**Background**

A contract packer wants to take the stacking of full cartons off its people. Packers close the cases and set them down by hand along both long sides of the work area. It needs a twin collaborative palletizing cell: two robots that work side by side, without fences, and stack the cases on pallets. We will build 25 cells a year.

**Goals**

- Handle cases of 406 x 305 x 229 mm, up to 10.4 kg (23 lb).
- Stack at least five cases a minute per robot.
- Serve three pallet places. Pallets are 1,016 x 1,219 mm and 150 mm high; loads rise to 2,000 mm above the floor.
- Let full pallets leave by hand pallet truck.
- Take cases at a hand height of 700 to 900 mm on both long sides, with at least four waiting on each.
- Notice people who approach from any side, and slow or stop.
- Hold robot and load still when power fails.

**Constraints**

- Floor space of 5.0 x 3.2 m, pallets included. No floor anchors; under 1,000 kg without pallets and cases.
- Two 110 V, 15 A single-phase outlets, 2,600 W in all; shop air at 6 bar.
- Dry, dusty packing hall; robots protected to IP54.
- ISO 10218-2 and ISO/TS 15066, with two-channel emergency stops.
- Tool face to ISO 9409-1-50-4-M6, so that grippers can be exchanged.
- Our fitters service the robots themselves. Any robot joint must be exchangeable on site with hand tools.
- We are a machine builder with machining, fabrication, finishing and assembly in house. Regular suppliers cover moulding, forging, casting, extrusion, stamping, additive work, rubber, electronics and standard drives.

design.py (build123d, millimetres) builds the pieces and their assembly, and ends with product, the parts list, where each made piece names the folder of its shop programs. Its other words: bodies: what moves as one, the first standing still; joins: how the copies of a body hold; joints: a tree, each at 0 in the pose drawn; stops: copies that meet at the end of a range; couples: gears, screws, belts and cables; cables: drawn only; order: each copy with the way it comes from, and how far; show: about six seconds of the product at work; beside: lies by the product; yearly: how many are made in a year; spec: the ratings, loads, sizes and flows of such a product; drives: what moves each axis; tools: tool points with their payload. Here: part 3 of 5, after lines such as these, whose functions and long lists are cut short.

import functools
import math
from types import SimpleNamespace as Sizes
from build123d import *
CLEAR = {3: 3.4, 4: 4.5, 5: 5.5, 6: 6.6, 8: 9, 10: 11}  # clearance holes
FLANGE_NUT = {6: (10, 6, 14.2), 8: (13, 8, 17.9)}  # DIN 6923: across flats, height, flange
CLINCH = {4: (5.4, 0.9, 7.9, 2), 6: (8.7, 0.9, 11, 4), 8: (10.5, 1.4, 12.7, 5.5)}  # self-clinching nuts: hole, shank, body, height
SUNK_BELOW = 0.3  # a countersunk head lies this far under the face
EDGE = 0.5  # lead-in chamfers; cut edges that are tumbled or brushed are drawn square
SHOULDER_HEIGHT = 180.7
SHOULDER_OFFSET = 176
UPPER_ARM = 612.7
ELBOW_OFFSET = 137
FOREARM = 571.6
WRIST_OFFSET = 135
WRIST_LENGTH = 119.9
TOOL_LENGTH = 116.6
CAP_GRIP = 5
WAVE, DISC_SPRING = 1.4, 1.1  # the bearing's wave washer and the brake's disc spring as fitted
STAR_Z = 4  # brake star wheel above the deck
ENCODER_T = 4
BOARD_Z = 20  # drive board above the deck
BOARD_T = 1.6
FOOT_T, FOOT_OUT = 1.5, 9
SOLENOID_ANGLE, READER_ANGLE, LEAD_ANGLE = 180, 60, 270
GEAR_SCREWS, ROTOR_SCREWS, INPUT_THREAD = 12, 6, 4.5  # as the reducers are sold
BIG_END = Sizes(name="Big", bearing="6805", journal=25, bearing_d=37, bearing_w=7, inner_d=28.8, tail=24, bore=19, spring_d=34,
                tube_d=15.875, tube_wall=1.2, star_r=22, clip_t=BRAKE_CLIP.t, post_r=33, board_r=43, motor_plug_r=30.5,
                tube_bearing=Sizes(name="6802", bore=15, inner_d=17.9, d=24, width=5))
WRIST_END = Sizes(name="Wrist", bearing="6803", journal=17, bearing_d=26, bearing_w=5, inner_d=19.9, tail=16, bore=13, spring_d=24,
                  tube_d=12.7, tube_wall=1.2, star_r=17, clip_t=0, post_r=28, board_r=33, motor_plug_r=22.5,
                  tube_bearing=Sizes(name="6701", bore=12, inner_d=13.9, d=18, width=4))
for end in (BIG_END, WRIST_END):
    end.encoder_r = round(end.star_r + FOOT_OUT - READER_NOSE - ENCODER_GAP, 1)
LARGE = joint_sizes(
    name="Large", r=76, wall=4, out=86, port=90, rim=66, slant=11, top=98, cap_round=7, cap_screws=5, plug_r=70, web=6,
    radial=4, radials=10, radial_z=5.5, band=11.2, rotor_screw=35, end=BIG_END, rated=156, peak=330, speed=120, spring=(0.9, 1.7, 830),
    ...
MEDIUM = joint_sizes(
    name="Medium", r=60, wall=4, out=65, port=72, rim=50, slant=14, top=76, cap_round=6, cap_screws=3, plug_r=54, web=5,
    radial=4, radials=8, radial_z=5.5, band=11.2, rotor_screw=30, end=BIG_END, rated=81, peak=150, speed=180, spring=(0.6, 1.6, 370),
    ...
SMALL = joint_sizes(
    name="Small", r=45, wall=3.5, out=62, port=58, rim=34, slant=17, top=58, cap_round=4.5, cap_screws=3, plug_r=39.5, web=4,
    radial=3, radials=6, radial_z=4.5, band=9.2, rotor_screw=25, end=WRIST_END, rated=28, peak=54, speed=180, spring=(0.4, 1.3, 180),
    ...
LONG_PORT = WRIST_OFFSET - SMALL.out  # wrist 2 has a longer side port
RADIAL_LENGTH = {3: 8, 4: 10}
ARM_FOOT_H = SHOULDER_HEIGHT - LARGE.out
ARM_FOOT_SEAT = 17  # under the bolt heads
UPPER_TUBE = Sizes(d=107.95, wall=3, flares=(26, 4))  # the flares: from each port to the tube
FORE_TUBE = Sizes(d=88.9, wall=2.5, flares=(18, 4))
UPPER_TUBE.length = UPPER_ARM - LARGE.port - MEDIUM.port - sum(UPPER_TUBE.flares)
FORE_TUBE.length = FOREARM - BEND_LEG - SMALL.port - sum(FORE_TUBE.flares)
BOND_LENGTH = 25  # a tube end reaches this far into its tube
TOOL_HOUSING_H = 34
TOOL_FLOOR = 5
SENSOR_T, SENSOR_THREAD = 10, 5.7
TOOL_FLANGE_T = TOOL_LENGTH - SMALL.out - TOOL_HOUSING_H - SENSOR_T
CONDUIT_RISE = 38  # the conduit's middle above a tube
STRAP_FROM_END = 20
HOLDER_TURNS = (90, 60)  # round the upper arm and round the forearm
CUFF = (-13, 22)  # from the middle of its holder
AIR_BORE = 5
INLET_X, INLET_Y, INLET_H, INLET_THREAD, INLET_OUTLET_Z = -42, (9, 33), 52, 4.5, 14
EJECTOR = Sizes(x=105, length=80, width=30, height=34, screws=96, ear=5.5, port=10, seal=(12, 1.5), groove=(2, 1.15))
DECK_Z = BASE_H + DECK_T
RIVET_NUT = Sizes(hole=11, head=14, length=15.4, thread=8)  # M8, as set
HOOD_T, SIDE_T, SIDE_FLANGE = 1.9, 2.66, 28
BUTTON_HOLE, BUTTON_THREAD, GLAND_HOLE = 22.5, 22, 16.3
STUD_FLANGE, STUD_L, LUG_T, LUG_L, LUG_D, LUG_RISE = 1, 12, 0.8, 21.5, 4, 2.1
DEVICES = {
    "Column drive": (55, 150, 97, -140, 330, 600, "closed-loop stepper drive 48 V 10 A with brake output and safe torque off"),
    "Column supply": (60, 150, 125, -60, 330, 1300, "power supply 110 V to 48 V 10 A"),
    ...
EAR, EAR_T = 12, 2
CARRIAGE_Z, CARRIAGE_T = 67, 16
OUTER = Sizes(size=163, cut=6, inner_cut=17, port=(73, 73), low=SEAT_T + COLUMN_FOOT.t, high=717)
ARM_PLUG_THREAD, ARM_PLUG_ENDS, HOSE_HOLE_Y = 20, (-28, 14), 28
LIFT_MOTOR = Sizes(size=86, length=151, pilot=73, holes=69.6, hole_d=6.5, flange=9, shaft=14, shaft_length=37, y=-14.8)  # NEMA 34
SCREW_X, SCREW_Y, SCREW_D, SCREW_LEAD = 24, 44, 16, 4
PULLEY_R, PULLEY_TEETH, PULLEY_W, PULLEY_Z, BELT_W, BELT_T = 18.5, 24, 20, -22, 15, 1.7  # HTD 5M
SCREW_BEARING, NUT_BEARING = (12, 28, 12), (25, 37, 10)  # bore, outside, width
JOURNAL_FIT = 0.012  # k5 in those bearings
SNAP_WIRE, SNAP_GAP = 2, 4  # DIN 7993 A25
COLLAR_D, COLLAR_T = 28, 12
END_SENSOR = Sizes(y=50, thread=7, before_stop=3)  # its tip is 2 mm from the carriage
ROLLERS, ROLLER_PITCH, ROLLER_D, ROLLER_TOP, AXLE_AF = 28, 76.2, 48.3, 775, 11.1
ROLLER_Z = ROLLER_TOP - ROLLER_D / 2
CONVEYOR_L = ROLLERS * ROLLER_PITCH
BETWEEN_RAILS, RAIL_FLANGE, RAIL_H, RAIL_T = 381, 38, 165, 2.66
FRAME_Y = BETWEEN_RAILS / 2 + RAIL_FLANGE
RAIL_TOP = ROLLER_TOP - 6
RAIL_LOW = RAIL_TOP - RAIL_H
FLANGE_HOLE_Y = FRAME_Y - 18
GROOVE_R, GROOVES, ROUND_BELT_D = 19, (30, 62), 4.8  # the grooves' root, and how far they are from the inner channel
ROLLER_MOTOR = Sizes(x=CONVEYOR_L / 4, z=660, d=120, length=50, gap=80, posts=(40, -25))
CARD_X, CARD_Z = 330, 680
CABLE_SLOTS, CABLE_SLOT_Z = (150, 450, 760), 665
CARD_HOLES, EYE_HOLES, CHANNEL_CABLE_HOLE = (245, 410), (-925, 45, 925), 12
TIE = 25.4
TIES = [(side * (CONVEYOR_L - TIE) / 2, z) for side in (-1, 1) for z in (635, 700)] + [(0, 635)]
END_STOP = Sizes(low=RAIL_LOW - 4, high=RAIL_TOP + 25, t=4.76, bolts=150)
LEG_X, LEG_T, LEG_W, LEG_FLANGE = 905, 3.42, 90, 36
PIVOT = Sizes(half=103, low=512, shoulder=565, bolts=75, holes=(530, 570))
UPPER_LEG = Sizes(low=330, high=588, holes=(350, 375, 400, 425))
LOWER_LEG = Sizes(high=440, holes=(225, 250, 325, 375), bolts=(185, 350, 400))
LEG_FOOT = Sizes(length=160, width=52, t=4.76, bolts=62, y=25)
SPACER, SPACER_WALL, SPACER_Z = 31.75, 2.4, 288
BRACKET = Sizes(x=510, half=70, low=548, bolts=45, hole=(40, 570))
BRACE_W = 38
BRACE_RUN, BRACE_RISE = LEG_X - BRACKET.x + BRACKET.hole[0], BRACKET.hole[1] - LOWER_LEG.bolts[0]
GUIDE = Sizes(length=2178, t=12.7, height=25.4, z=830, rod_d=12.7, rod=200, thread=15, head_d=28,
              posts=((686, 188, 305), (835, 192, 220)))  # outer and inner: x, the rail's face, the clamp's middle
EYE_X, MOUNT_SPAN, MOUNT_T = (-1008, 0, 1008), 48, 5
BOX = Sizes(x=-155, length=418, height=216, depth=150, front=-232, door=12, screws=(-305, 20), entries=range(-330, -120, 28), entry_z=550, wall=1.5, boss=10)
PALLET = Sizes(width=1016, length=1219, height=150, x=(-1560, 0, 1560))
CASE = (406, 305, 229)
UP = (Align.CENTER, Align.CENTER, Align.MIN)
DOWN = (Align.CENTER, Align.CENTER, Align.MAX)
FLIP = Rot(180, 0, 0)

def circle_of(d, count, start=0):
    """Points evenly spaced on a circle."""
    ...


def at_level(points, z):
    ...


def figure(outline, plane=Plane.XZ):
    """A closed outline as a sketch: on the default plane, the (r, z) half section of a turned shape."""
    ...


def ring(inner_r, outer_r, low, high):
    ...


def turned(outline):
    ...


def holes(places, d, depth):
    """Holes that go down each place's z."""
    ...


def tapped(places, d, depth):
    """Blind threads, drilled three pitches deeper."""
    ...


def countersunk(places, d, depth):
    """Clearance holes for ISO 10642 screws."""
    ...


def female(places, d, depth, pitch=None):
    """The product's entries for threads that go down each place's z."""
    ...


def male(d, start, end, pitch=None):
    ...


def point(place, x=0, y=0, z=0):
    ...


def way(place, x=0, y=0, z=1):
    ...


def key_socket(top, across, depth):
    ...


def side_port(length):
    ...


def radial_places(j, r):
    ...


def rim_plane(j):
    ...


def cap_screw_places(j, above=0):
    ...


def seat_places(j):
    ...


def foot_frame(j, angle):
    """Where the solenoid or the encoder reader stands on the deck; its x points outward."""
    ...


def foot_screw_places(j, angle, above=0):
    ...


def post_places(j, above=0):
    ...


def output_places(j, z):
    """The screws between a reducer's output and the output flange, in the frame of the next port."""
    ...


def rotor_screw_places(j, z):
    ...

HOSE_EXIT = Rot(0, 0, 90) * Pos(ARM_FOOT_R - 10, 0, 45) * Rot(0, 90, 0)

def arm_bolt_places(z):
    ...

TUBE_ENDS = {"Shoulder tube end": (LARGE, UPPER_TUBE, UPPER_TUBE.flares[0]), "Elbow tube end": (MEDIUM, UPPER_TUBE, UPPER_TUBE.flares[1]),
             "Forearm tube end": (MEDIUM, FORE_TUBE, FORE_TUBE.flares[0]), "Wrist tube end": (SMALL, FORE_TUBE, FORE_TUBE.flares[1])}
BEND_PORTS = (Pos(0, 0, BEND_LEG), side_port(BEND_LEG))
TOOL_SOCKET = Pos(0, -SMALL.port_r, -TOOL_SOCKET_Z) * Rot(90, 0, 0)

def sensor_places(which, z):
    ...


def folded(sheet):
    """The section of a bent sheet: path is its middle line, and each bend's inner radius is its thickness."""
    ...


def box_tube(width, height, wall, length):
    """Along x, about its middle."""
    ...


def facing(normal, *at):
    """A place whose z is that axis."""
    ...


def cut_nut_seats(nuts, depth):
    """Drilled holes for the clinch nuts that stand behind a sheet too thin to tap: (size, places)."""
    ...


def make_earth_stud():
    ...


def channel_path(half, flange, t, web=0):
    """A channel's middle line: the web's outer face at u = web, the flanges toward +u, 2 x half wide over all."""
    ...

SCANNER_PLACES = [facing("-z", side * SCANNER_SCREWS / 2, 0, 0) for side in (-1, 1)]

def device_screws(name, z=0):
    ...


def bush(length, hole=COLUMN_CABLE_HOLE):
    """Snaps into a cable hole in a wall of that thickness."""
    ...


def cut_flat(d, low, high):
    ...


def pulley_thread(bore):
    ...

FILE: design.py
def make_turning_nut():
    bore, r, flange = SCREW_D / 2 + 0.05, NUT_BEARING[0] / 2, PULLEY_Z + PULLEY_W
    tight, seat = r + JOURNAL_FIT / 2, NUT_BEARING[2]
    with BuildPart() as nut:
        revolve(figure([(bore, PULLEY_Z), (r, PULLEY_Z), (r, flange), (r + 2, flange), (r + 2, 0), (tight, 0), (tight, seat), (r - SNAP_WIRE / 2, seat),
                        (r - SNAP_WIRE / 2, seat + SNAP_WIRE), (r, seat + SNAP_WIRE), (r, CARRIAGE_T, EDGE), (bore, CARRIAGE_T)]), Axis.Z)
        cut_flat(2 * r, PULLEY_Z, flange)
    return nut.part


SET_SCREW = facing("+x", SCREW_D / 2 + 6, 0, COLLAR_T / 2)


def stop_ring():
    """It runs on the lead screw's thread, which is left plain"""
    with BuildPart() as collar:
        revolve(figure(ring(SCREW_D / 2, COLLAR_D / 2, 0, COLLAR_T)), Axis.Z)
        holes([SET_SCREW], 6, 8)
    return collar.part


def make_standing_stop_ring():
    return stop_ring()


def make_turning_stop_ring():
    return stop_ring()


def race(bearing, outer):
    bore, outside, width = bearing
    split_r = bore / 2 + (outside - bore) / 5
    return turned(ring(split_r + 0.05, outside / 2, 0, width) if outer else ring(bore / 2, split_r, 0, width))


def make_screw_bearing_inner_ring():
    return race(SCREW_BEARING, False)


def make_screw_bearing_outer_ring():
    return race(SCREW_BEARING, True)


def make_nut_bearing_inner_ring():
    return race(NUT_BEARING, False)


def make_nut_bearing_outer_ring():
    return race(NUT_BEARING, True)


def make_end_sensor():
    return turned([(0, -END_SENSOR.thread), (4, -END_SENSOR.thread), (4, 0), (6.5, 0), (6.5, 4), (4, 4), (4, 28), (0, 28)])


# ---------------------------------------------------------------- the conveyor
ROLLER_X = [(k - (ROLLERS - 1) / 2) * ROLLER_PITCH for k in range(ROLLERS)]
WEB_Y = BETWEEN_RAILS / 2
RAIL_MID = RAIL_LOW + RAIL_H / 2
CHANNEL_SHEET = Sizes(plane=Plane.YZ, t=RAIL_T, path=[(y, z + RAIL_MID) for y, z in channel_path(RAIL_H / 2, RAIL_FLANGE, RAIL_T, WEB_Y)])
MOUNT_X = [*EYE_X, *(side * x for x, _, _ in GUIDE.posts for side in (-1, 1))]
CARD_PLACES = [facing("+y", side * CARD_X, WEB_Y + RAIL_T, CARD_Z) for side in (-1, 1)]
CHANNEL_NUTS = [(6, [Pos(x + side * MOUNT_SPAN / 2, FLANGE_HOLE_Y, RAIL_TOP) for x in MOUNT_X for side in (-1, 1)]),
                (4, [card * p for card in CARD_PLACES for p in device_screws("Motor card")])]
HANGER_X = [x + side * span for x, span in ((LEG_X, PIVOT.bolts), (BRACKET.x, BRACKET.bolts)) for side in (-1, 1)]


def on_web(points):
    return [facing("+y", x, WEB_Y + RAIL_T, z) for x, z in points]


CARD_BUSHES = on_web([(side * x, CABLE_SLOT_Z) for side in (-1, 1) for x in CARD_HOLES])
EYE_BUSHES = on_web([(-x, CABLE_SLOT_Z) for x in EYE_HOLES])


def motor_post_points(x):
    return [(x + side * ROLLER_MOTOR.posts[0], ROLLER_MOTOR.z + ROLLER_MOTOR.posts[1]) for side in (-1, 1)]


def make_side_channel():
    with BuildPart() as channel:
        extrude(folded(CHANNEL_SHEET), CONVEYOR_L / 2, both=True)
        with BuildSketch(Plane.XZ.offset(-WEB_Y)):
            with Locations(*[(x, ROLLER_Z) for x in ROLLER_X]):
                RegularPolygon(AXLE_AF / 2 + 0.15, 6, major_radius=False)
            with Locations(*[(side * x, CABLE_SLOT_Z) for side in (-1, 1) for x in CABLE_SLOTS]):
                SlotOverall(36, 12)
        extrude(amount=-RAIL_T, mode=Mode.SUBTRACT)
        holes(on_web(TIES), CLEAR[8], RAIL_T)
        holes(on_web([(x, 715) for x in ROLLER_X[1:-1:2]] + [(side * x, 635) for side in (-1, 1) for x in (110, 220, 380, 690, 840, 950)]), CLEAR[8], RAIL_T)
        holes(on_web(motor_post_points(ROLLER_MOTOR.x) + motor_post_points(-ROLLER_MOTOR.x)), CLEAR[6], RAIL_T)
        holes([Pos(side * x, FLANGE_HOLE_Y, RAIL_LOW + RAIL_T) for side in (-1, 1) for x in (*HANGER_X, *BOX.screws)], CLEAR[8], RAIL_T)
        cut_nut_seats(CHANNEL_NUTS, RAIL_T)
        holes(CARD_BUSHES + EYE_BUSHES, CHANNEL_CABLE_HOLE, RAIL_T)
    return channel.part


def make_channel_bush():
    return bush(RAIL_T, CHANNEL_CABLE_HOLE)


def groove_outline(r, z):
    """A belt groove in a rim of radius r, as (r, z) corners."""
    return [(r, z - 6), (GROOVE_R, z - 1.5), (GROOVE_R, z + 1.5), (r, z + 6)]


def make_roller():
    """Along z, which points to the inner channel."""
    r, end, bore = ROLLER_D / 2, WEB_Y - 2, AXLE_AF / math.sqrt(3) + 0.1
    grooves = [p for g in GROOVES[::-1] for p in groove_outline(r, WEB_Y - g)]
    inside = [(bore, end), (bore, end - 14), (GROOVE_R - 1.6, end - 14), (GROOVE_R - 1.6, end - 68), (r - 1.6, end - 74), (r - 1.6, 14 - end), (bore, 14 - end), (bore, -end)]
    return turned([(r, -end, 1.5), *grooves, (r, end, 1.5), *inside])


def make_roller_axle():
    with BuildPart() as axle:
        extrude(key_socket(0, AXLE_AF, 0), WEB_Y + 12, both=True)
        for side in (-1, 1):  # the bearings' inner rings
            with Locations((0, 0, side * (WEB_Y - 1))):
                Cylinder(9, 1.8)
    return axle.part


def round_belt(centres):
    """As fitted; it is sold an eighth shorter, and slips before it can hurt a finger."""
    with BuildSketch() as slot:
        SlotCenterToCenter(centres, 2 * GROOVE_R + ROUND_BELT_D + 0.04)
    path = slot.wire()
    with BuildPart() as belt:
        with BuildSketch(Plane(path @ 0, z_dir=path % 0)):
            Circle(ROUND_BELT_D / 2)
        sweep(path=path)
    return belt.part


MOTOR_BELT_CENTRES = math.hypot(ROLLER_PITCH / 2, ROLLER_Z - ROLLER_MOTOR.z)


def make_roller_belt():
    return round_belt(ROLLER_PITCH)


def make_motor_belt():
    return round_belt(MOTOR_BELT_CENTRES)


ROLLER_MOTOR_POSTS = [Pos(side * ROLLER_MOTOR.posts[0], -ROLLER_MOTOR.posts[1], WEB_Y) for side in (-1, 1)]


def make_roller_motor():
    """Along z, as the rollers; its two posts stand on the inner channel."""
    m = ROLLER_MOTOR
    face = WEB_Y - m.gap
    with BuildPart() as motor:
        revolve(figure([(0, face - m.length), (m.d / 2 - 14, face - m.length), (m.d / 2, face - m.length + 12), (m.d / 2, face, 2), (6.1, face), (6.1, face - 20), (0, face - 20)]), Axis.Z)
        with Locations(*ROLLER_MOTOR_POSTS):
            Cylinder(8, m.gap + 1, align=DOWN)
        holes(ROLLER_MOTOR_POSTS, 6, 14)
    return motor.part


def make_roller_motor_pulley():
    face, r = WEB_Y - ROLLER_MOTOR.gap, ROLLER_D / 2
    grooves = [p for g in GROOVES[::-1] for p in groove_outline(r, WEB_Y - g)]
    return turned([(0, face - 19.9), (6, face - 19.9), (6, face + 8), (r, face + 8), *grooves, (r, WEB_Y - GROOVES[0] + 9), (0, WEB_Y - GROOVES[0] + 9)])


TIE_END_THREADS = [facing("+y", 0, WEB_Y, 0), facing("-y", 0, -WEB_Y, 0)]
TIE_SIDE_THREADS = [facing("+x", TIE / 2, side * END_STOP.bolts, 0) for side in (-1, 1)]


def make_cross_tie():
    with BuildPart() as tie:
        Box(TIE, BETWEEN_RAILS, TIE)
        tapped(TIE_END_THREADS, 8, 20)
        holes(TIE_SIDE_THREADS, 8, TIE)
    return tie.part


END_STOP_BOLTS = [(side * END_STOP.bolts, z) for side in (-1, 1) for _, z in TIES[:2]]


def make_end_stop():
    with BuildPart() as plate:
        with BuildSketch():
            with Locations((0, (END_STOP.low + END_STOP.high) / 2)):
                RectangleRounded(2 * FRAME_Y, END_STOP.high - END_STOP.low, 6)
        extrude(amount=END_STOP.t)
        holes(at_level(END_STOP_BOLTS, END_STOP.t), CLEAR[8], END_STOP.t)
    return plate.part


# A leg's pieces are drawn with y = 0 at the frame's outer edge and y pointing under the conveyor
def hanger_sheet(face, low):
    return Sizes(plane=Plane.YZ, t=LEG_T, path=[(face + LEG_T / 2, low), (face + LEG_T / 2, RAIL_LOW - LEG_T / 2), (face + LEG_FLANGE, RAIL_LOW - LEG_T / 2)])


def leg_sheet(width, face):
    return Sizes(plane=Plane.XY, t=LEG_T, path=[(x, y) for y, x in channel_path(width / 2, LEG_FLANGE, LEG_T, face)])


def on_leg(face, heights, x=0):
    return [facing("-y", x, face, z) for z in heights]


def hanger_places(span):
    return [Pos(side * span, FRAME_Y - FLANGE_HOLE_Y, RAIL_LOW) for side in (-1, 1)]


PIVOT_SHEET, BRACKET_SHEET = hanger_sheet(0, PIVOT.low), hanger_sheet(0, BRACKET.low)
UPPER_LEG_SHEET, LOWER_LEG_SHEET = leg_sheet(LEG_W, LEG_T), leg_sheet(LEG_W - 2 * LEG_T - 1, 2 * LEG_T)
BRACE_L = math.hypot(BRACE_RUN, BRACE_RISE)
PIVOT_NUTS, BRACKET_NUTS, BRACE_NUTS = [(8, hanger_places(PIVOT.bolts))], [(8, hanger_places(BRACKET.bolts))], [(8, [Pos(BRACE_L / 2, 0, LEG_T)])]
UPPER_LEG_NUTS, LOWER_LEG_NUTS = [(8, on_leg(LEG_T, PIVOT.holes))], [(8, on_leg(2 * LEG_T, LOWER_LEG.bolts))]
LEG_LOW = DECK_Z + LEG_FOOT.t
SPACER_L = 2 * (FRAME_Y - 3 * LEG_T)


def make_pivot_plate():
    half = [(LEG_W / 2, PIVOT.low), (PIVOT.half, PIVOT.shoulder), (PIVOT.half, RAIL_LOW)]
    with BuildPart() as plate:
        extrude(folded(PIVOT_SHEET), PIVOT.half, both=True)
        extrude(figure(half + [(-x, z) for x, z in half[::-1]]), 2 * LEG_FLANGE, both=True, mode=Mode.INTERSECT)
        holes(on_leg(0, PIVOT.holes), CLEAR[8], LEG_T)
        cut_nut_seats(PIVOT_NUTS, LEG_T)
    return plate.part


def make_brace_bracket():
    with BuildPart() as bracket:
        extrude(folded(BRACKET_SHEET), BRACKET.half, both=True)
        chamfer(bracket.edges().filter_by(Axis.Y).group_by(Axis.Z)[0], 12)
        holes([p for side in (-1, 1) for p in on_leg(0, BRACKET.hole[1:], side * BRACKET.hole[0])], CLEAR[8], LEG_T)
        cut_nut_seats(BRACKET_NUTS, LEG_T)
    return bracket.part


def make_upper_leg():
    with BuildPart() as leg:
        extrude(Pos(0, 0, UPPER_LEG.low) * folded(UPPER_LEG_SHEET), UPPER_LEG.high - UPPER_LEG.low, dir=(0, 0, 1))
        holes(on_leg(LEG_T, UPPER_LEG.holes), CLEAR[8], LEG_T)
        cut_nut_seats(UPPER_LEG_NUTS, LEG_T)
    return leg.part

def make_lower_leg():
    with BuildPart() as leg:
        extrude(Pos(0, 0, LEG_LOW) * folded(LOWER_LEG_SHEET), LOWER_LEG.high - LEG_LOW, dir=(0, 0, 1))
        holes(on_leg(2 * LEG_T, LOWER_LEG.holes), CLEAR[8], LEG_T)
        cut_nut_seats(LOWER_LEG_NUTS, LEG_T)
    return leg.part


def make_leg_foot():
    with BuildPart() as foot:
        with BuildSketch():
            RectangleRounded(LEG_FOOT.length, LEG_FOOT.width, 16)
        extrude(amount=LEG_FOOT.t)
        holes([Pos(side * LEG_FOOT.bolts, 0, LEG_FOOT.t) for side in (-1, 1)], CLEAR[6], LEG_FOOT.t)
    return foot.part


def make_leg_spacer():
    return box_tube(SPACER, SPACER, SPACER_WALL, SPACER_L)


def make_knee_brace():
    with BuildPart() as brace:
        with BuildSketch():
            RectangleRounded(BRACE_L + BRACE_W - 4, BRACE_W, 5)
        extrude(amount=LEG_T)
        holes([Pos(side * (BRACE_L / 2 - k * 28), 0, LEG_T) for side in (-1, 1) for k in range(3)], CLEAR[8], LEG_T)
        cut_nut_seats(BRACE_NUTS, LEG_T)
    return brace.part


def guide_screw_places(which):
    return [facing("-y", side * GUIDE.posts[which][0], 0, 0) for side in (-1, 1)]


def make_guide_rail():
    with BuildPart() as rail:
        with Locations((0, GUIDE.t / 2, 0)):
            Box(GUIDE.length, GUIDE.t, GUIDE.height)
        countersunk(guide_screw_places(0) + guide_screw_places(1), 6, GUIDE.t)
    return rail.part


def make_guide_rod():
    with BuildPart() as rod:
        Cylinder(GUIDE.rod_d / 2, GUIDE.rod, align=UP)
        tapped([FLIP], 6, GUIDE.thread)
    return rod.part


def add_mount():
    Box(MOUNT_SPAN + 16, 26, MOUNT_T, align=UP)
    holes([Pos(side * MOUNT_SPAN / 2, 0, MOUNT_T) for side in (-1, 1)], CLEAR[6], MOUNT_T)


POST_OUT, POST_TOP = [y - FLANGE_HOLE_Y for _, _, y in GUIDE.posts], GUIDE.z - RAIL_TOP + 22


def add_rod_clamp(out, low):
    with Locations((0, out, low)):
        Cylinder(GUIDE.head_d / 2, POST_TOP - low, align=UP)
    holes([facing("+y", 0, out + GUIDE.head_d / 2, GUIDE.z - RAIL_TOP)], GUIDE.rod_d + 0.2, GUIDE.head_d)
    holes([Pos(0, out, POST_TOP)], 8, 22)


def make_guide_bracket():
    out, edge = POST_OUT[0], FRAME_Y - FLANGE_HOLE_Y + 1
    with BuildPart() as bracket:
        add_mount()
        extrude(figure([(0, 0), (edge, 0), (edge, -60), (edge + 30, -60), (out, 10), (out, 32), (0, 14)], Plane.YZ), 13, both=True)
        extrude(figure([(edge, 0), (edge, -60), (edge + 30, -60), (out - 25, -14), (out - 25, 0)], Plane.YZ), 27, both=True)
        add_rod_clamp(out, 10)
    return bracket.part


def make_guide_post():
    with BuildPart() as post:
        add_mount()
        add_rod_clamp(POST_OUT[1], 0)
    return post.part


def make_guide_knob():
    """z = 0 at its tip."""
    with BuildPart() as knob:
        revolve(figure([(0, 0), (4, 0), (4, 22), (9, 22), (10, 36), (25, 38), (25, 48, 3), (0, 50)]), Axis.Z)
        holes(at_level(circle_of(58, 4, 45), 51), 26, 16)
    return knob.part


def make_photo_eye():
    with BuildPart() as eye:
        add_mount()
        with Locations((0, 6, 0)):
            Box(22, 38, 40, align=UP)
        with Locations(facing("+y", 0, 25, 18)):
            Cylinder(6, 14, align=UP)
    return eye.part


BOX_SCREWS = [Pos(x, -FLANGE_HOLE_Y, RAIL_LOW) for x in BOX.screws]
BOX_Z = RAIL_LOW - BOX.height / 2
BOX_BACK = BOX.front + BOX.depth
BOX_DEVICES = {"Conveyor supply": facing("-y", BOX.x + 140, BOX_BACK - 8, BOX_Z), "Breaker": facing("-y", BOX.x + 70, BOX_BACK - 8, BOX_Z),
               "Terminal block": facing("-y", BOX.x - 30, BOX_BACK - 8, BOX_Z - 60)}
BOX_ENTRIES = [facing("+y", x, BOX_BACK, BOX.entry_z) for x in BOX.entries]
BOX_EARTH = facing("-y", BOX.x - 150, BOX_BACK - BOX.wall, BOX_Z - 70)
BOX_DOOR_EARTH = facing("+y", BOX.x - 150, BOX.front - BOX.door + HOOD_T, BOX_Z - 70)
BOX_BOSSES = [where * p for name, where in BOX_DEVICES.items() for p in device_screws(name)]
ISOLATOR_PLACE = facing("-y", BOX.x - 135, BOX.front - BOX.door, BOX_Z - 15)


def make_control_box():
    with BuildPart() as box:
        with Locations((BOX.x, BOX.front + BOX.depth / 2, BOX_Z)):
            Box(BOX.length, BOX.depth, BOX.height)
            with Locations((0, -BOX.wall, 0)):
                Box(BOX.length - 2 * BOX.wall, BOX.depth, BOX.height - 2 * BOX.wall, mode=Mode.SUBTRACT)
        with Locations(*BOX_SCREWS):
            Cylinder(7, BOX.boss, align=DOWN)
        with Locations(*BOX_BOSSES):
            Cylinder(7, 8, align=DOWN)
        with Locations(BOX_EARTH):
            add(make_earth_stud())
        holes(BOX_SCREWS, 8, BOX.boss)
        holes(BOX_BOSSES, 4, 7)
        holes(BOX_ENTRIES, GLAND_HOLE, BOX.wall)
    return box.part


def make_control_box_door():
    with BuildPart() as door:
        with Locations((BOX.x, BOX.front - BOX.door / 2, BOX_Z)):
            Box(BOX.length, BOX.door, BOX.height)
            with Locations((0, HOOD_T, 0)):
                Box(BOX.length - 2 * HOOD_T, BOX.door, BOX.height - 2 * HOOD_T, mode=Mode.SUBTRACT)
        holes([ISOLATOR_PLACE], BUTTON_HOLE, HOOD_T)
        with Locations(facing("-y", BOX.x, BOX.front - BOX.door, BOX_Z + 55)):  # the lock
            Cylinder(13, 4, align=UP)
        with Locations(BOX_DOOR_EARTH):
            add(make_earth_stud())
    return door.part


# ---------------------------------------------------------------- cord ends, pallets and cases
def make_mains_plug():
    """The cord comes in at the origin, along z."""
    with BuildPart() as plug:
        revolve(figure([(0, 0), (6, 0), (8, 22), (17, 32), (17, 62, 2), (0, 62)]), Axis.Z)
        with Locations((-6.35, 3, 62), (6.35, 3, 62)):
            Box(1.5, 6.35, 16, align=UP)
        with Locations((0, -9, 62)):
            Cylinder(2.4, 20, align=UP)
    return plug.part


def make_air_coupling():
    return turned([(AIR_BORE / 2, 0), (7, 0), (7, 16), (12, 16, 1), (12, 52, 1), (AIR_BORE / 2, 52)])


def make_pallet():
    p = PALLET
    with BuildPart() as pallet:
        with BuildSketch():
            RectangleRounded(p.width, p.length, 25)
        extrude(amount=p.height)
        with Locations((-0.24 * p.width, 0, 20), (0.24 * p.width, 0, 20)):
            Box(0.3 * p.width, p.length, 90, align=UP, mode=Mode.SUBTRACT)
        with Locations((0, -0.23 * p.length, 20), (0, 0.23 * p.length, 20)):
            Box(p.width, 0.3 * p.length, 90, align=UP, mode=Mode.SUBTRACT)
    return pallet.part


def make_case():
    with BuildPart() as case:
        Box(*CASE, align=DOWN)
        with Locations((0, 0, -4)):
            Box(*(size - 8 for size in CASE), align=DOWN, mode=Mode.SUBTRACT)
    return case.part


# ---------------------------------------------------------------- where everything stands
PIECES, PLACES = {}, {}
BODIES, JOINS, JOINTS, COUPLES, DRIVES, STOPS, CABLES, TOOLS, ORDER = {"frame": []}, [], [], [], [], [], [], [], []
ALUMINIUM, STEEL = "aluminium 6061-T6", "mild steel S235"
SCREW_KINDS = {"Cap screw": "ISO4762", "Countersunk screw": "ISO10642", "Button screw": "ISO7380", "Hexagon bolt": "ISO4017", "Set screw": "ISO4026"}


def made(name, material, finish, threads=None):
    PIECES[name] = {"folder": name.lower().replace(" ", "_"), "material": material, "finish": finish}
    if threads:
        PIECES[name]["threads"] = threads


def bought(name, sold_as, material, finish, grams, threads=None, **more):
    PIECES[name] = {"bought": sold_as, "material": material, "finish": finish, "grams": grams, **more}
    if threads:
        PIECES[name]["threads"] = threads


def place(name, where, body="frame"):
    """Sets one more copy of a piece, and gives the copy's name."""
    PLACES.setdefault(name, []).append(where)
    copy = f"{name}-{len(PLACES[name])}"
    BODIES.setdefault(body, []).append(copy)
    return copy


def step(steps, copies, direction=None, travel=40, **more):
    steps.append({"put": copies, **({"from": direction, "travel": travel} if direction else {}), **more})


def put(steps, name, where, body="frame", direction=None, travel=40, **more):
    copy = place(name, where, body)
    step(steps, [copy], direction, travel, **more)
    return copy


def put_all(steps, name, places, body="frame", travel=10):
    """Copies that go in down each place's z; those that go the same way share a step."""
    copies, by_way = [place(name, where, body) for where in places], {}
    for copy, where in zip(copies, places):
        by_way.setdefault(tuple(way(where)), []).append(copy)
    for direction, together in by_way.items():
        step(steps, together, list(direction), travel)
    return copies


def put_group(steps, name, its_steps, direction=None, travel=40):
    steps.append({"group": name, "steps": its_steps})
    step(steps, ["@" + name], direction, travel)


def screws(steps, kind, d, length, places, body="frame"):
    """Screws that go in down each place's z. Those without a serrated nut get thread locker."""
    name = f"{kind} M{d}x{length}"
    PIECES[name] = {"bought": f"{SCREW_KINDS[kind]} M{d}x{length}"}
    put_all(steps, name, [where * Pos(0, 0, -SUNK_BELOW if kind == "Countersunk screw" else 0) for where in places], body, length + 1)


def nuts(steps, d, places, grip):
    """Flange nuts on the screws at those places, behind so much metal."""
    put_all(steps, f"Flange nut M{d}", [where * Pos(0, 0, -grip) * FLIP for where in places], travel=12)


def clinched(name, where, seats, t):
    """The steps that press its clinch nuts into a sheet, and the sheet's copy."""
    steps = []
    sheet = put(steps, name, where)
    for d, places in seats:
        JOINS.extend([nut, sheet, "press"] for nut in put_all(steps, f"Clinch nut M{d}", [where * p * Pos(0, 0, -t) * FLIP for p in places], travel=3))
    return steps, sheet


def put_clinched(steps, name, where, seats, t, direction, travel):
    its_steps, sheet = clinched(name, where, seats, t)
    put_group(steps, f"{sheet} with nuts", its_steps, direction, travel)
    return sheet


def within(frame, places):
    return [frame * p for p in places]


def cable(d, finish, *legs, radius=None):
    """A cable along corners, which are rounded. Each leg is (body, frame, corner, ...); a corner's fourth number is its own radius."""
    spots = [(body, (frame * Pos(*at[:3])).position, at[3] if at[3:] else radius or 3.8 * d) for body, frame, *ats in legs for at in ats]
    runs = [b[1] - a[1] for a, b in zip(spots, spots[1:])]
    halves = [0, *(math.radians(a.get_angle(b)) / 2 for a, b in zip(runs, runs[1:])), 0]
    wanted = [r * math.tan(half) for (_, _, r), half in zip(spots, halves)]
    shares = [min(1, run.length / (a + b + 1e-9)) for run, a, b in zip(runs, wanted, wanted[1:])]
    through = [(spots[0][0], spots[0][1], runs[0])]
    for k in range(1, len(runs)):
        (body, at, _), back = spots[k], wanted[k] * min(shares[k - 1:k + 1])
        before, after = runs[k - 1].normalized(), runs[k].normalized()
        if back > 1:
            crown = at + (after - before).normalized() * back * math.tan(halves[k] / 2)
            through += [(body, at - before * back, before), *[(body, crown, before + after)] * (halves[k] > 0.4), (body, at + after * back, after)]
        else:
            through.append((body, at, before + after))
    through.append((spots[-1][0], spots[-1][1], runs[-1]))
    through = through[:1] + [b for a, b in zip(through, through[1:]) if (b[1] - a[1]).length > 0.3]
    CABLES.append({"d": d, "finish": finish, "through": [[body, [round(v, 2) for v in at], [round(v, 4) for v in along.normalized()]] for body, at, along in through]})


# The arm's pieces
GREY, BLUE, BRIGHT = "#7c8084 paint", "#9fd0e6 paint", "anodised aluminium"
made("Long housing", "aluminium A356", GREY)
for j in (LARGE, MEDIUM, SMALL):
    gear, motor = j.gear, j.motor
    made(f"{j.name} housing", "aluminium A356", GREY)
    made(f"{j.name} cap", "PA12", BLUE)
    made(f"{j.name} cap seal", "foam", "black rubber")
    made(f"{j.name} rotor shaft", "aluminium 7075-T6", "aluminium")
    made(f"{j.name} output flange", "aluminium 7075-T6", "aluminium")
    made(f"{j.name} cable tube", "stainless steel 304", "stainless steel")
    made(f"{j.name} sliding ring", "acetal (POM)", "#3a3a3c plastic")
    bought(f"{j.name} band", f"flat sealing band for a seat {2 * j.band_r:g} x {j.band:g}", "rubber NBR", "black rubber", round(j.r * j.band / 55))
    unit = f"strain wave reducer with crossed roller bearing, hollow shaft, size {gear.size}, 100 to 1, {gear.torque} N m"
    bought(f"{j.name} reducer case", unit, "alloy steel", "grey steel", gear.grams[0])
    bought(f"{j.name} reducer output", unit, "bearing steel", "bright steel", gear.grams[1], female(output_places(j, -j.sunk), gear.screw, 1.5 * gear.screw))
    bought(f"{j.name} reducer input", unit, "alloy steel", "bright steel", gear.grams[2], female(rotor_screw_places(j, j.input), gear.input_screw, INPUT_THREAD))
    unit = f"frameless servo motor {motor.d} x {motor.stack}, 48 V, {motor.torque} N m"
    bought(f"{j.name} stator", unit, "laminated silicon steel and copper", "copper", motor.grams[0])
    bought(f"{j.name} rotor", unit, "steel ring with neodymium magnets", "nickel", motor.grams[1])
    bought(f"{j.name} brake spring", f"disc spring {j.end.spring_d} x {j.end.tail + 0.3:g} x {j.spring[0]}, free height {j.spring[1]}, {j.spring[2]} N at {DISC_SPRING}",
           "spring steel", "blackened steel", round(j.end.spring_d * j.spring[0] / 10, 1))
for e in (BIG_END, WRIST_END):
    made(f"{e.name} star wheel", "steel C45", "steel")
    made(f"{e.name} brake sleeve", "stainless steel 304", "stainless steel")
    made(f"{e.name} drive board", "FR4", "green")
    PIECES[f"{e.name} bearing inner ring"] = {"bought": f"BEARING {e.bearing}"}
    PIECES[f"{e.name} bearing outer ring"] = {"bought": f"BEARING {e.bearing}"}
    bought(f"{e.name} bearing spring", f"wave spring washer for a {e.bearing_d} bore, free height 2.8", "spring steel", "blackened steel", 0.7)
    bought(f"{e.name} tube bush", f"flanged cable bush for a {e.tube_d - 2 * e.tube_wall:.1f} bore", "PA6", "white plastic", 0.2)
    bought(f"{e.name} motor encoder ring", f"magnetic encoder ring {2 * e.encoder_r:g} x {e.tail:g}, incremental", "steel", "blackened steel", round(e.encoder_r * 0.8))
    bought(f"{e.name} output encoder ring", f"magnetic encoder ring {2 * e.encoder_r:g} x {e.tube_bearing.bore}, absolute 18 bit", "steel", "blackened steel", e.encoder_r)
for part, grams in (("inner", 1.1), ("outer", 2)):
    PIECES[f"Big tube bearing {part} ring"] = {"bought": f"BEARING {BIG_END.tube_bearing.name}"}
    bought(f"Wrist tube bearing {part} ring", "ball bearing {name}, {bore} x {d} x {width}".format(**vars(WRIST_END.tube_bearing)), "bearing steel", "steel", grams)
bought("Brake circlip", "shaft circlip DIN 471 24 x 1.2, groove 22.9 x 1.3", "spring steel", "blackened steel", 1.8)
bought("Encoder reader", "two-track magnetic encoder read head, 3.3 V", "PBT", "black plastic", 5)
bought("Brake solenoid", "brake solenoid with spring-loaded pin, 3 mm stroke, 48 V 2 W", "steel", "zinc steel", 12)
bought("Board standoff", "hexagon standoff M3 x 20, male and female", "brass", "brass", 4, male(3, 0, -6) + female([Pos(0, 0, BOARD_Z)], 3, 7))
for name in ("Arm foot", "Upper arm tube", "Forearm tube", "Tool housing", "Tool flange", *TUBE_ENDS):
    made(name, ALUMINIUM, BRIGHT)
made("Elbow bend", "aluminium A356", GREY)
made("Conduit holder", "PA12", "black plastic")
bought("Force sensor", "six-axis force and torque sensor with tool board, 24 V", "aluminium", BRIGHT, 140, female(sensor_places(0, SENSOR_T), 4, 8))
bought("Tool socket", "M8 socket, 8 pins, with its plug", "brass", "nickel", 9, male(8, 0, -7))
bought("Conduit cuff", "snap-in end cuff for a corrugated conduit 26, with a push-in seat for 8 mm", "PA6", "black plastic", 16)
bought("Hose elbow", "push-in swivel elbow with stem, 8 mm", "brass", "nickel", 20)
bought("Hose sleeve", "rubber sleeve 12 x 8.4 x 15", "rubber NBR", "black rubber", 1)
bought("Upper arm strap", "worm-drive hose clamp 100 to 120", "stainless steel", "stainless steel", 38, flexible=True)
bought("Forearm strap", "worm-drive hose clamp 80 to 100", "stainless steel", "stainless steel", 32, flexible=True)


def build_joint(name, j, housing_name, frame, port, on, output):
    """One joint with its housing in the frame and on the body "on"; its output lies in the port, on the body "output"."""
    steps, drive, hollow, e, gear = [], [], [], j.end, j.gear
    spin, slip, inward, outward = f"{name} rotor", f"{name} brake slip", way(frame), way(frame, z=-1)
    shell = put(steps, housing_name, frame, on)
    wound = put(steps, f"{j.name} stator", frame, on, outward, j.r + 30)
    put(steps, f"{e.name} bearing spring", frame * Pos(0, 0, j.roof + e.bearing_w), on, outward, j.r + 50)

    case, disc, wave = place(f"{j.name} reducer case", frame, on), place(f"{j.name} reducer output", port, output), place(f"{j.name} reducer input", frame, spin)
    step(drive, [case, disc, wave])
    shaft, seat = put(hollow, f"{j.name} rotor shaft", frame, spin), frame * Pos(0, 0, j.tube_seat)
    tube_inner, tube_outer = place(f"{e.name} tube bearing inner ring", seat, output), place(f"{e.name} tube bearing outer ring", seat, spin)
    step(hollow, [tube_inner, tube_outer], outward, j.hub - j.input + 5)
    put_group(drive, f"{name} shaft", hollow, inward, 10)
    magnets = put(drive, f"{j.name} rotor", frame, spin, inward, 70)
    screws(drive, "Cap screw", gear.input_screw, j.rotor_screw, within(frame, rotor_screw_places(j, j.hub)), spin)
    inner, outer = place(f"{e.name} bearing inner ring", frame * Pos(0, 0, j.roof), spin), place(f"{e.name} bearing outer ring", frame * Pos(0, 0, j.roof), on)
    step(drive, [inner, outer], inward, 30)
    put_group(steps, f"{name} drive", drive, outward, j.r + 60)
    screws(steps, "Cap screw", gear.screw, gear.screw_length, [frame * p * Pos(0, 0, gear.flange_t) for p in seat_places(j)], on)
    put(steps, f"{j.name} sliding ring", frame * Pos(0, 0, -j.out), on, outward, 25)
    hub = []
    flange = put(hub, f"{j.name} output flange", port, output)
    tube = put(hub, f"{j.name} cable tube", port, output, inward, 20)
    far_bush = put(hub, f"{e.name} tube bush", port * Pos(0, 0, -j.plug) * FLIP, output, outward, 10)
    put_group(steps, f"{name} output", hub, outward, j.tube_top + j.out + 15)
    screws(steps, "Cap screw", gear.screw, gear.output_length, within(port, output_places(j, -j.plug)), output)

    reach = j.top - j.deck
    sleeve = put(steps, f"{e.name} brake sleeve", frame * Pos(0, 0, j.roof + e.bearing_w), spin, inward, reach)
    star = put(steps, f"{e.name} star wheel", frame * Pos(0, 0, j.deck + STAR_Z), slip, inward, reach)
    washer = put(steps, f"{j.name} brake spring", frame * Pos(0, 0, j.encoder - DISC_SPRING), spin, inward, reach)
    if e.clip_t:
        JOINS.append([put(steps, "Brake circlip", frame * Pos(0, 0, j.encoder), spin, inward, reach), shaft, "snap"])
    fast = put(steps, f"{e.name} motor encoder ring", frame * Pos(0, 0, j.encoder), spin, inward, reach)
    slow = put(steps, f"{e.name} output encoder ring", frame * Pos(0, 0, j.tube_top - ENCODER_T), output, inward, reach)
    near_bush = put(steps, f"{e.name} tube bush", port * Pos(0, 0, j.tube_top + j.out), output, inward, reach)
    step(steps, [place("Brake solenoid", frame * foot_frame(j, SOLENOID_ANGLE), on), place("Encoder reader", frame * foot_frame(j, READER_ANGLE), on)], inward, reach)
    screws(steps, "Cap screw", 3, 6, within(frame, foot_screw_places(j, SOLENOID_ANGLE, FOOT_T) + foot_screw_places(j, READER_ANGLE, FOOT_T)), on)
    step(steps, [place("Board standoff", p, on) for p in within(frame, post_places(j))], inward, 10)
    put(steps, f"{e.name} drive board", frame * Pos(0, 0, j.deck + BOARD_Z), on, inward, reach)
    screws(steps, "Cap screw", 3, 6, within(frame, post_places(j, BOARD_Z + BOARD_T)), on)
    lid, rim = [], frame * rim_plane(j).location
    cover = put(lid, f"{j.name} cap", frame, on)
    JOINS.append([put(lid, f"{j.name} cap seal", rim, on, way(rim, z=-1), 10), cover, "glue"])
    put_group(steps, f"{name} cap", lid, inward, 30)
    screws(steps, "Cap screw", 3, 10, within(frame, cap_screw_places(j, CAP_GRIP)), on)

    # The outer ring and a wrist's motor encoder ring are bonded with retaining compound while their springs are held pressed.
    # The cable tube's bonds cure with the output flange screwed down, so that its bearing centres it
    JOINS.extend([[wound, shell, "glue"], [magnets, shaft, "glue"], [inner, shaft, "press"], [tube, flange, "glue"],
                  [fast, shaft, "glue"], [slow, tube, "glue"], [outer, shell, "glue"], [near_bush, tube, "glue"], [far_bush, tube, "glue"], [sleeve, shaft, "glue"],
                  [tube_outer, shaft, "press"], [tube_inner, tube, "glue"]])
    JOINTS.append({"name": spin, "type": "hinge", "on": on, "moves": spin, "at": point(frame), "axis": inward})
    JOINTS.append({"name": slip, "type": "hinge", "on": spin, "moves": slip, "at": point(frame), "axis": inward, "holds_by": [washer, star]})
    COUPLES.append({"follows": spin, "drive": name, "ratio": -100, "between": [wave, disc], "unit": True})
    # At full reach the full payload asks more of shoulder and elbow than their rated torque, and less than their peak
    DRIVES.append({"joint": name, "by": [wound, magnets], "rated": j.rated, "peak": j.peak, "speed": j.speed, "brake": True})
    return steps


def couple(steps, j, port, body):
    """The radial screws of a coupling, and the band that is stretched over them."""
    screws(steps, "Countersunk screw", j.radial, RADIAL_LENGTH[j.radial], within(port, radial_places(j, j.band_r)), body)
    put(steps, f"{j.name} band", port, body, in_place="opened")


def build_tube(name, tube, ends, ports, body):
    """An arm tube bonded to its two ends."""
    steps = []
    pipe = put(steps, name, ports[0] * Pos(0, 0, tube.flares[0]), body)
    for end, port in zip(ends, ports):
        JOINS.append([put(steps, end, port, body, way(port, z=-1), BOND_LENGTH + 5), pipe, "glue"])
    return steps, pipe


def build_arm(steps, pose, foot, carrier):
    """The arm on its foot. Gives its frames, ports and bodies, its conduit holders and the tool flange's copy."""
    rest = pose.rise + pose.elbow  # wrist 1 keeps axis 5 level
    f1 = Pos(foot.position) * Pos(0, 0, SHOULDER_HEIGHT) * Rot(0, 0, pose.heading - 90)
    f2 = f1 * side_port(SHOULDER_OFFSET) * Rot(0, 0, 90 + pose.rise)
    f3 = f2 * Pos(UPPER_ARM, 0, 0) * Rot(0, 0, 180)
    bend = f3 * Pos(0, 0, -ELBOW_OFFSET) * Rot(0, 0, pose.elbow)
    f4 = bend * Pos(FOREARM, 0, 0) * Rot(0, 180, 0)
    f5 = f4 * Rot(0, 0, rest) * Pos(0, 0, -WRIST_OFFSET) * Rot(0, -90, 0)
    f6 = f5 * Rot(0, 0, 90) * Pos(0, 0, -WRIST_LENGTH) * Rot(0, -90, 0)
    tool = Pos(f6.position) * Pos(0, 0, -TOOL_LENGTH) * Rot(0, 0, pose.gripper)
    tool_port = tool * Pos(0, 0, TOOL_LENGTH - SMALL.out)
    link = [carrier] + [f"{pose.name} {part}" for part in ("shoulder", "upper arm", "forearm", "wrist 1 link", "wrist 2 link", "tool")]
    axis = [f"{pose.name} {part}" for part in ("base axis", "shoulder axis", "elbow axis", "wrist 1 axis", "wrist 2 axis", "wrist 3 axis")]
    frames = [f1, f2, f3, f4, f5, f6]
    sizes = [LARGE, LARGE, MEDIUM, SMALL, SMALL, SMALL]
    shells = ["Large housing", "Large housing", "Medium housing", "Small housing", "Long housing", "Small housing"]
    sides = [f * side_port(LONG_PORT if shell == "Long housing" else j.port) for f, j, shell in zip(frames, sizes, shells)]
    ports = [foot * Pos(0, 0, ARM_FOOT_H), sides[0], bend * BEND_PORTS[0], sides[4], sides[5], tool_port]
    housed = [link[1], link[2], link[2], link[3], link[4], link[5]]
    driven = [link[0], link[1], link[3], link[4], link[5], link[6]]
    # The ranges are the bare arm's. The air hose's loops and the cabinet allow less
    for k, frame in enumerate(frames):
        low, high = (-160, 160) if k == 2 else (-360, 360)  # further on, the forearm would meet the shoulder
        now = pose.elbow - 180 if k == 2 else 0
        JOINTS.append({"name": axis[k], "type": "hinge", "on": link[k], "moves": link[k + 1], "at": point(frame), "axis": way(frame), "range": [low - now, high - now]})
    joint = [build_joint(*row) for row in zip(axis, sizes, shells, frames, ports, housed, driven)]

    base = put(steps, "Arm foot", foot, carrier, way(foot), 20)
    JOINS.append([put(steps, "Hose sleeve", foot * HOSE_EXIT, carrier, way(foot * HOSE_EXIT), 20), base, "glue"])
    screws(steps, "Cap screw", 8, 30, within(foot, arm_bolt_places(ARM_FOOT_SEAT)), carrier)
    for k in (0, 1):
        put_group(steps, axis[k], joint[k], way(ports[k]), 30)
        couple(steps, LARGE, ports[k], driven[k])
    tube, upper = build_tube("Upper arm tube", UPPER_TUBE, ("Shoulder tube end", "Elbow tube end"), sides[1:3], link[2])
    put_group(steps, f"{pose.name} upper tube", tube, way(sides[1]), 30)
    couple(steps, LARGE, sides[1], link[2])
    put_group(steps, axis[2], joint[2], way(sides[1]), 30)
    couple(steps, MEDIUM, sides[2], link[2])
    put(steps, "Elbow bend", bend, link[3], way(ports[2], z=-1), 30)
    couple(steps, MEDIUM, ports[2], link[3])
    root = bend * BEND_PORTS[1]
    tube, fore = build_tube("Forearm tube", FORE_TUBE, ("Forearm tube end", "Wrist tube end"), (root, sides[3]), link[3])
    put_group(steps, f"{pose.name} fore tube", tube, way(root), 30)
    couple(steps, MEDIUM, root, link[3])
    for k, port in ((3, sides[3]), (4, ports[3]), (5, ports[4])):
        put_group(steps, axis[k], joint[k], way(port, z=-1), 30)
        couple(steps, SMALL, port, housed[k])

    end, up = [], way(tool)
    flange = put(end, "Tool flange", tool, link[6])
    sensor = tool * Pos(0, 0, TOOL_FLANGE_T)
    put(end, "Force sensor", sensor, link[6], up, 10)
    screws(end, "Cap screw", 4, 10, within(sensor, sensor_places(1, SENSOR_T - 4.5)), link[6])
    put(end, "Tool housing", tool_port, link[6], up, 10)
    screws(end, "Cap screw", 4, 10, within(tool_port, sensor_places(0, TOOL_FLOOR - TOOL_HOUSING_H)), link[6])
    put(end, "Tool socket", tool_port * TOOL_SOCKET, link[6], way(tool_port * TOOL_SOCKET), 10)
    put_group(steps, f"{pose.name} tool end", end, way(tool, z=-1), 30)
    couple(steps, SMALL, tool_port, link[6])
    TOOLS.append({"on": flange, "at": point(tool), "payload_kg": 10.4})  # 12.5 kg with the gripper

    # The conduit runs along the outer side of both tubes, between two cuffs
    holders = []
    for strap_name, size, pipe, start, body, turn in zip(("Upper arm strap", "Forearm strap"), (UPPER_TUBE, FORE_TUBE), (upper, fore), (sides[1], root), link[2:], HOLDER_TURNS):
        for along in (STRAP_FROM_END, size.length - STRAP_FROM_END):
            seat = start * Pos(0, 0, size.flares[0] + along) * Rot(0, 0, turn)
            stand = seat * Pos(size.d / 2, 0, 0) * Rot(0, 90, 0) * Rot(0, 0, 90)
            holder = put(steps, "Conduit holder", stand, body, way(stand), 10)
            band_clamp = put(steps, strap_name, seat, body, in_place="threaded")
            JOINS.extend([[band_clamp, pipe, "clamp"], [band_clamp, holder, "clamp"]])
            holders.append(Sizes(body=body, eye=seat * Pos(size.d / 2 + CONDUIT_RISE, 0, 0), copy=holder))
    for holder, where in ((holders[0], holders[0].eye * FLIP), (holders[-1], holders[-1].eye)):
        cuff = put(steps, "Conduit cuff", where, holder.body, way(where), 25)
        JOINS.append([cuff, holder.copy, "snap"])
    hose_elbow = where * Pos(0, 0, CUFF[1]) * Rot(0, 0, 180 - HOLDER_TURNS[1])  # it points along wrist 1
    JOINS.append([put(steps, "Hose elbow", hose_elbow, link[3], way(where), 16), cuff, "press"])  # a push-in collet grips the stem
    return Sizes(tool=tool, tool_port=tool_port, link=link, frames=frames, sizes=sizes, sides=sides, ports=ports, housed=housed, driven=driven,
                 holders=holders, hose_elbow=hose_elbow, wrist=Pos(f6.position) * Rot(0, 0, pose.heading), bend=bend, foot=foot, flange=flange)


# The other pieces
DARK, LIGHT, YELLOW, GUNMETAL = "#26282b paint", "#cfd3d3 paint", "#e9b818 paint", "#6f747c paint"
for name in ("Fork tube", "Long tube", "Conveyor base tube", "Conveyor end tube", "Machine deck", "Column seat", "Conveyor deck"):
    made(name, STEEL, DARK)
for name in ("Outrigger", "Scanner guard", "End stop"):
    made(name, STEEL, YELLOW)
for name in ("Cabinet hood", "Cabinet side", "Cabinet door"):
    made(name, STEEL, GUNMETAL)
for name in ("Side channel", "Pivot plate", "Brace bracket", "Upper leg", "Lower leg", "Leg foot", "Leg spacer", "Knee brace"):
    made(name, STEEL, LIGHT)
for name in ("Top plate", "Gripper post", "Cross tie", "Guide rail"):
    made(name, ALUMINIUM, BRIGHT)
for name in ("Column foot", "Carriage", "Nut block", "Cable mast"):
    made(name, ALUMINIUM, "aluminium")
for name in ("Outer stage", "Middle stage", "Inner stage"):
    made(name, "aluminium 6063-T6", BRIGHT)
for name in ("Lower wiper", "Upper wiper"):
    made(name, "rubber NBR", "black rubber")
made("Mounting panel", STEEL, "zinc steel")
made("Guide pad", "PA12", "white plastic")
made("Guide rod", "stainless steel 304", "stainless steel")
made("Gripper lid", "aluminium 5052-H32", "aluminium")
made("Gripper plate", "ABS", "black plastic")
made("Gripper shell", "PA12", "white plastic")
made("Gripper cover", "PA12", "black plastic")
made("Gripper gasket", "foam", "black rubber")
made("Gripper foam", "foam", "black rubber")
made("Mast clip", "PA12", "white plastic")
bought("Arm connector", "circular socket M20 with its keyed plug, 48 V 20 A and bus", "brass", "nickel", 55, male(ARM_PLUG_THREAD, 0, -14, 1.5))
bought("Short cable bush", "snap bush for a 16 hole in a 5 wall", "PA6", "black plastic", 0.5)
bought("Long cable bush", "snap bush for a 16 hole in a 16 wall", "PA6", "black plastic", 1)
bought("Mains plug", "mains plug NEMA 5-15P, 125 V 15 A", "PVC", "black plastic", 55)
bought("Air coupling", "quick coupling for compressed air, 8 mm hose", "brass", "brass", 70)
bought("Pallet", "plastic pallet 1016 x 1219", "HDPE", "#1250c8 plastic", 18000, prop=True)
bought("Case", "carton 406 x 305 x 229", "card", "#d6a362 paint", 700, prop=True)
PIECES["Washer M5"] = {"bought": "ISO7089 M5"}
PIECES.update({f"Clinch nut M{d}": {"bought": f"CLINCH M{d}"} for d in (4, 6)})
bought("Clinch nut M8", "self-clinching nut M8 with knurled shank", "steel", "zinc steel", 3.7, female([Pos(0, 0, CLINCH[8][3])], 8, CLINCH[8][1] + CLINCH[8][3]))
PIECES["Ejector seal"] = {"bought": "ORING {}x{}".format(*EJECTOR.seal)}
bought("Washer M8", "large or penny washer ISO7093 M8, 24 x 2", "steel", "zinc steel", 6.2)
for d, grams in ((6, 3.6), (8, 7.6)):
    bought(f"Flange nut M{d}", f"serrated flange nut M{d}, class 8, zinc plated", "steel", "zinc steel", grams, female([Pos(0, 0, FLANGE_NUT[d][1])], d, FLANGE_NUT[d][1]))
bought("Ejector", "vacuum ejector 5.5 bar with 24 V valves, air valve open without current, and vacuum switch", "aluminium and plastic", "black plastic", 180)
bought("Gripper inlet", "feed-through post for an 8 mm hose or a sensor cable", "brass", "nickel", 22, male(4, 0, -INLET_THREAD))
bought("Scanner body", "safety laser scanner, 275 degrees, 24 V 4 W", "aluminium", YELLOW, 700, female(SCANNER_PLACES, 5, 10))
bought("Scanner hood", "safety laser scanner, 275 degrees, 24 V 4 W", "PC", "black plastic", 150)
bought("Door grip", "recessed grip 125 x 30, snap-in", "ABS", "black plastic", 22)
bought("Filter fan", "filter fan 24 V 5 W for a 177 x 177 cut-out", "ABS", "black plastic", 750)
BARREL_THREAD = male(BUTTON_THREAD, 0, -14, 1.5)
bought("Stop collar", "emergency stop button 22 mm, two channels, 24 V", "PA6", "#e9b818 plastic", 30, BARREL_THREAD)
bought("Stop button", "emergency stop button 22 mm, two channels, 24 V", "PA6", "#d0201a plastic", 18)
bought("Reset button", "push button 22 mm, blue, 24 V", "PA6", "#1c3fc0 plastic", 15, BARREL_THREAD)
bought("Ready lamp", "dome lamp 22 mm, green, 24 V 1 W", "PC", "#22c060 plastic", 25, BARREL_THREAD)
bought("Isolator plate", "rotary isolator 22 mm, two poles, 110 V 25 A", "PA6", "#e9b818 plastic", 55, BARREL_THREAD)
bought("Isolator knob", "rotary isolator 22 mm, two poles, 110 V 25 A", "PA6", "#d0201a plastic", 40)
bought("Contact block", "fixing ring with contact block for 22 mm operators", "PA6", "black plastic", 25, female([Pos(0, 0, 0)], BUTTON_THREAD, 13.5, 1.5))
PIECES["Cable gland"] = {"bought": "GLAND M16", "finish": "nickel"}
bought("Gland nut", "lock nut for a gland, M16 x 1.5", "brass", "nickel", 5, female([Pos(0, 0, 0)], 16, 5, 1.5))
bought("Rivet nut", "steel rivet nut M8 with countersunk head, as set in a 4.76 wall", "steel", "zinc steel", 5, female([Pos(0, 0, RIVET_NUT.thread - RIVET_NUT.length)], 8, RIVET_NUT.thread))
bought("Earth stud", "weld stud M6 x 12, ISO 13918 PT, steel 4.8, copper plated", "steel", "copper", 2.7, male(6, STUD_FLANGE, STUD_L))
bought("Earth lug", "crimp ring terminal M6, bare, 1.5-2.5 mm2", "copper", "tin", 1.1)
bought("Filter regulator", "filter regulator with gauge and lockable dump valve, 5.5 bar, 8 mm ports", "aluminium", "aluminium", 380)
bought("Arm controller", "arm controller with safety board, 110 V in, 48 V 13 A out", "steel", "#8d9296 paint", 12000)
for name, row in DEVICES.items():
    bought(name, row[6], "PC-ABS V0", "#4a4f55 plastic", row[5])
LIFT_UNIT = "stepper servo motor, 86 mm frame, 48 V 10 A, 8 N m, 4.5 N m at 600 rpm, with encoder and 24 V brake"
bought("Lift motor", LIFT_UNIT, "steel", "black paint", 4300)
bought("Lift motor shaft", LIFT_UNIT, "steel", "steel", 80)
for name, bore, grams in (("Motor pulley", LIFT_MOTOR.shaft, 48), ("Screw pulley", SCREW_BEARING[0], 50), ("Nut pulley", NUT_BEARING[0], 30)):
    bought(name, f"toothed pulley HTD 5M, 24 teeth, bore {bore} with a flat", "aluminium", "aluminium", grams, female(*pulley_thread(bore)))
bought("Lift belt", "toothed belt HTD 295-5M-15", "rubber CR", "black rubber", 12)
bought("Turning screw", "lead screw Tr16 x 4, left hand, with flanged nut", "steel C45", "steel", 750)
bought("Riding nut", "lead screw Tr16 x 4, left hand, with flanged nut", "bronze", "bronze", 70)
bought("Standing screw", "lead screw Tr16 x 4, right hand, with turning nut", "steel C45", "steel", 720, male(12, OUTER.low, OUTER.low - 17))
bought("Turning nut", "lead screw Tr16 x 4, right hand, with turning nut", "bronze", "bronze", 95)
for name, hand in (("Standing stop ring", "right"), ("Turning stop ring", "left")):
    bought(name, f"threaded stop collar for Tr16 x 4, {hand} hand", "steel", "blackened steel", 36, female([SET_SCREW], 6, 6))
bought("Circlip", "shaft circlip DIN 471 12 x 1, groove 11.5 x 1.1", "spring steel", "blackened steel", 0.5)
bought("Snap ring", "round wire snap ring DIN 7993 A25, on a shaft 25, wire 2", "spring steel", "steel", 1.8)
bought("Pad shim", "laminated shim 80 x 32 x 1.5, peeled in layers of 0.05", "stainless steel", "stainless steel", 19)
for name, (bore, outside, width) in (("Screw bearing", SCREW_BEARING), ("Nut bearing", NUT_BEARING)):
    for part, grams in (("inner", 11), ("outer", 22)):
        bought(f"{name} {part} ring", f"double-row angular contact bearing {bore} x {outside} x {width}", "bearing steel", "steel", grams)
bought("End sensor", "inductive end sensor M8, 3 mm on all metals, 24 V, with lock nut", "brass", "nickel", 10, male(8, 0, -END_SENSOR.thread, 1))
ROLLER_UNIT = "conveyor roller 48.3 x 381 with two grooves, ball bearings and sprung hexagon axle"
bought("Roller", ROLLER_UNIT, "galvanised steel", "zinc steel", 800)
bought("Roller axle", ROLLER_UNIT, "steel", "zinc steel", 340)
bought("Roller belt", "round belt 4.8, polyurethane, for 76.2 centres", "TPU", "#2f6fb5 plastic", 6)
bought("Motor belt", "round belt 4.8, polyurethane, for 98.5 centres", "TPU", "black plastic", 7)
ROLLER_DRIVE = "flat brushless conveyor motor 24 V 100 W, 350 rpm, with pulley"

bought("Roller motor", ROLLER_DRIVE, "aluminium and steel", "aluminium", 2200, female(ROLLER_MOTOR_POSTS, 6, 14))
bought("Roller motor pulley", ROLLER_DRIVE, "aluminium", "aluminium", 250)
bought("Guide bracket", "guide rail side bracket for a 12.7 rod", "PA6-GF30", "black plastic", 260, female([Pos(0, POST_OUT[0], POST_TOP)], 8, 15))
bought("Guide post", "guide rail post for a 12.7 rod", "PA6-GF30", "black plastic", 75, female([Pos(0, POST_OUT[1], POST_TOP)], 8, 15))
bought("Guide knob", "four-lobe knob 50 with an M8 stud", "PA6", "black plastic", 38, male(8, 0, 22))
bought("Channel bush", "snap bush for a 12 hole in a 2.7 wall", "PA6", "black plastic", 0.3)
bought("Photo eye", "diffuse photo-eye 24 V on its bracket", "ABS", "black plastic", 60)
BOX_UNIT = "steel enclosure 418 x 216 x 162 with door, lock and earth studs"
BOX_STUDS = [[{"male": True, "d": 6, "pitch": 1, "from": point(p, z=STUD_FLANGE), "to": point(p, z=STUD_L)}] for p in (BOX_EARTH, BOX_DOOR_EARTH)]
bought("Control box", BOX_UNIT, "steel", "#d3d6cf paint", 3300, female(BOX_SCREWS, 8, BOX.boss) + female(BOX_BOSSES, 4, 7) + BOX_STUDS[0])
bought("Control box door", BOX_UNIT, "steel", "#d3d6cf paint", 1500, BOX_STUDS[1])
ABOVE, BELOW = [0, 0, 1], [0, 0, -1]


def dowel(steps, d, length, where, body, seat):
    name = f"Dowel {d}x{length}"
    PIECES[name] = {"bought": f"ISO2338 {d}x{length}"}
    JOINS.append([put(steps, name, where, body, way(where), length), seat, "press"])


def weld(steps, name, where, to, direction, travel=30):
    copy = put(steps, name, where, "frame", direction, travel)
    JOINS.extend([copy, other, "weld"] for other in to)
    return copy


def mount_device(steps, name, where):
    put(steps, name, where, "frame", way(where), 15)
    screws(steps, "Cap screw", 4, 8, within(where, device_screws(name, EAR_T)))


def mount_glands(steps, places, wall):
    put_all(steps, "Cable gland", places)
    step(steps, [place("Gland nut", p * Pos(0, 0, -wall)) for p in places], way(places[0], z=-1), 10)


def earth_stud(steps, where, sheet):
    JOINS.append([put(steps, "Earth stud", where, "frame", way(where), 10), sheet, "weld"])
    earth_lug(steps, where)


def earth_lug(steps, where):
    put(steps, "Earth lug", where * Pos(0, 0, STUD_FLANGE), "frame", way(where), STUD_L + 1)
    put(steps, "Flange nut M6", where * Pos(0, 0, STUD_FLANGE + LUG_T), "frame", way(where), STUD_L)


def mount_operator(steps, names, where):
    """A button, lamp or switch in a 22.5 hole, with its contact block screwed on behind."""
    step(steps, [place(name, where) for name in names], way(where), 20)
    put(steps, "Contact block", where * Pos(0, 0, -HOOD_T), "frame", way(where, z=-1), 14)
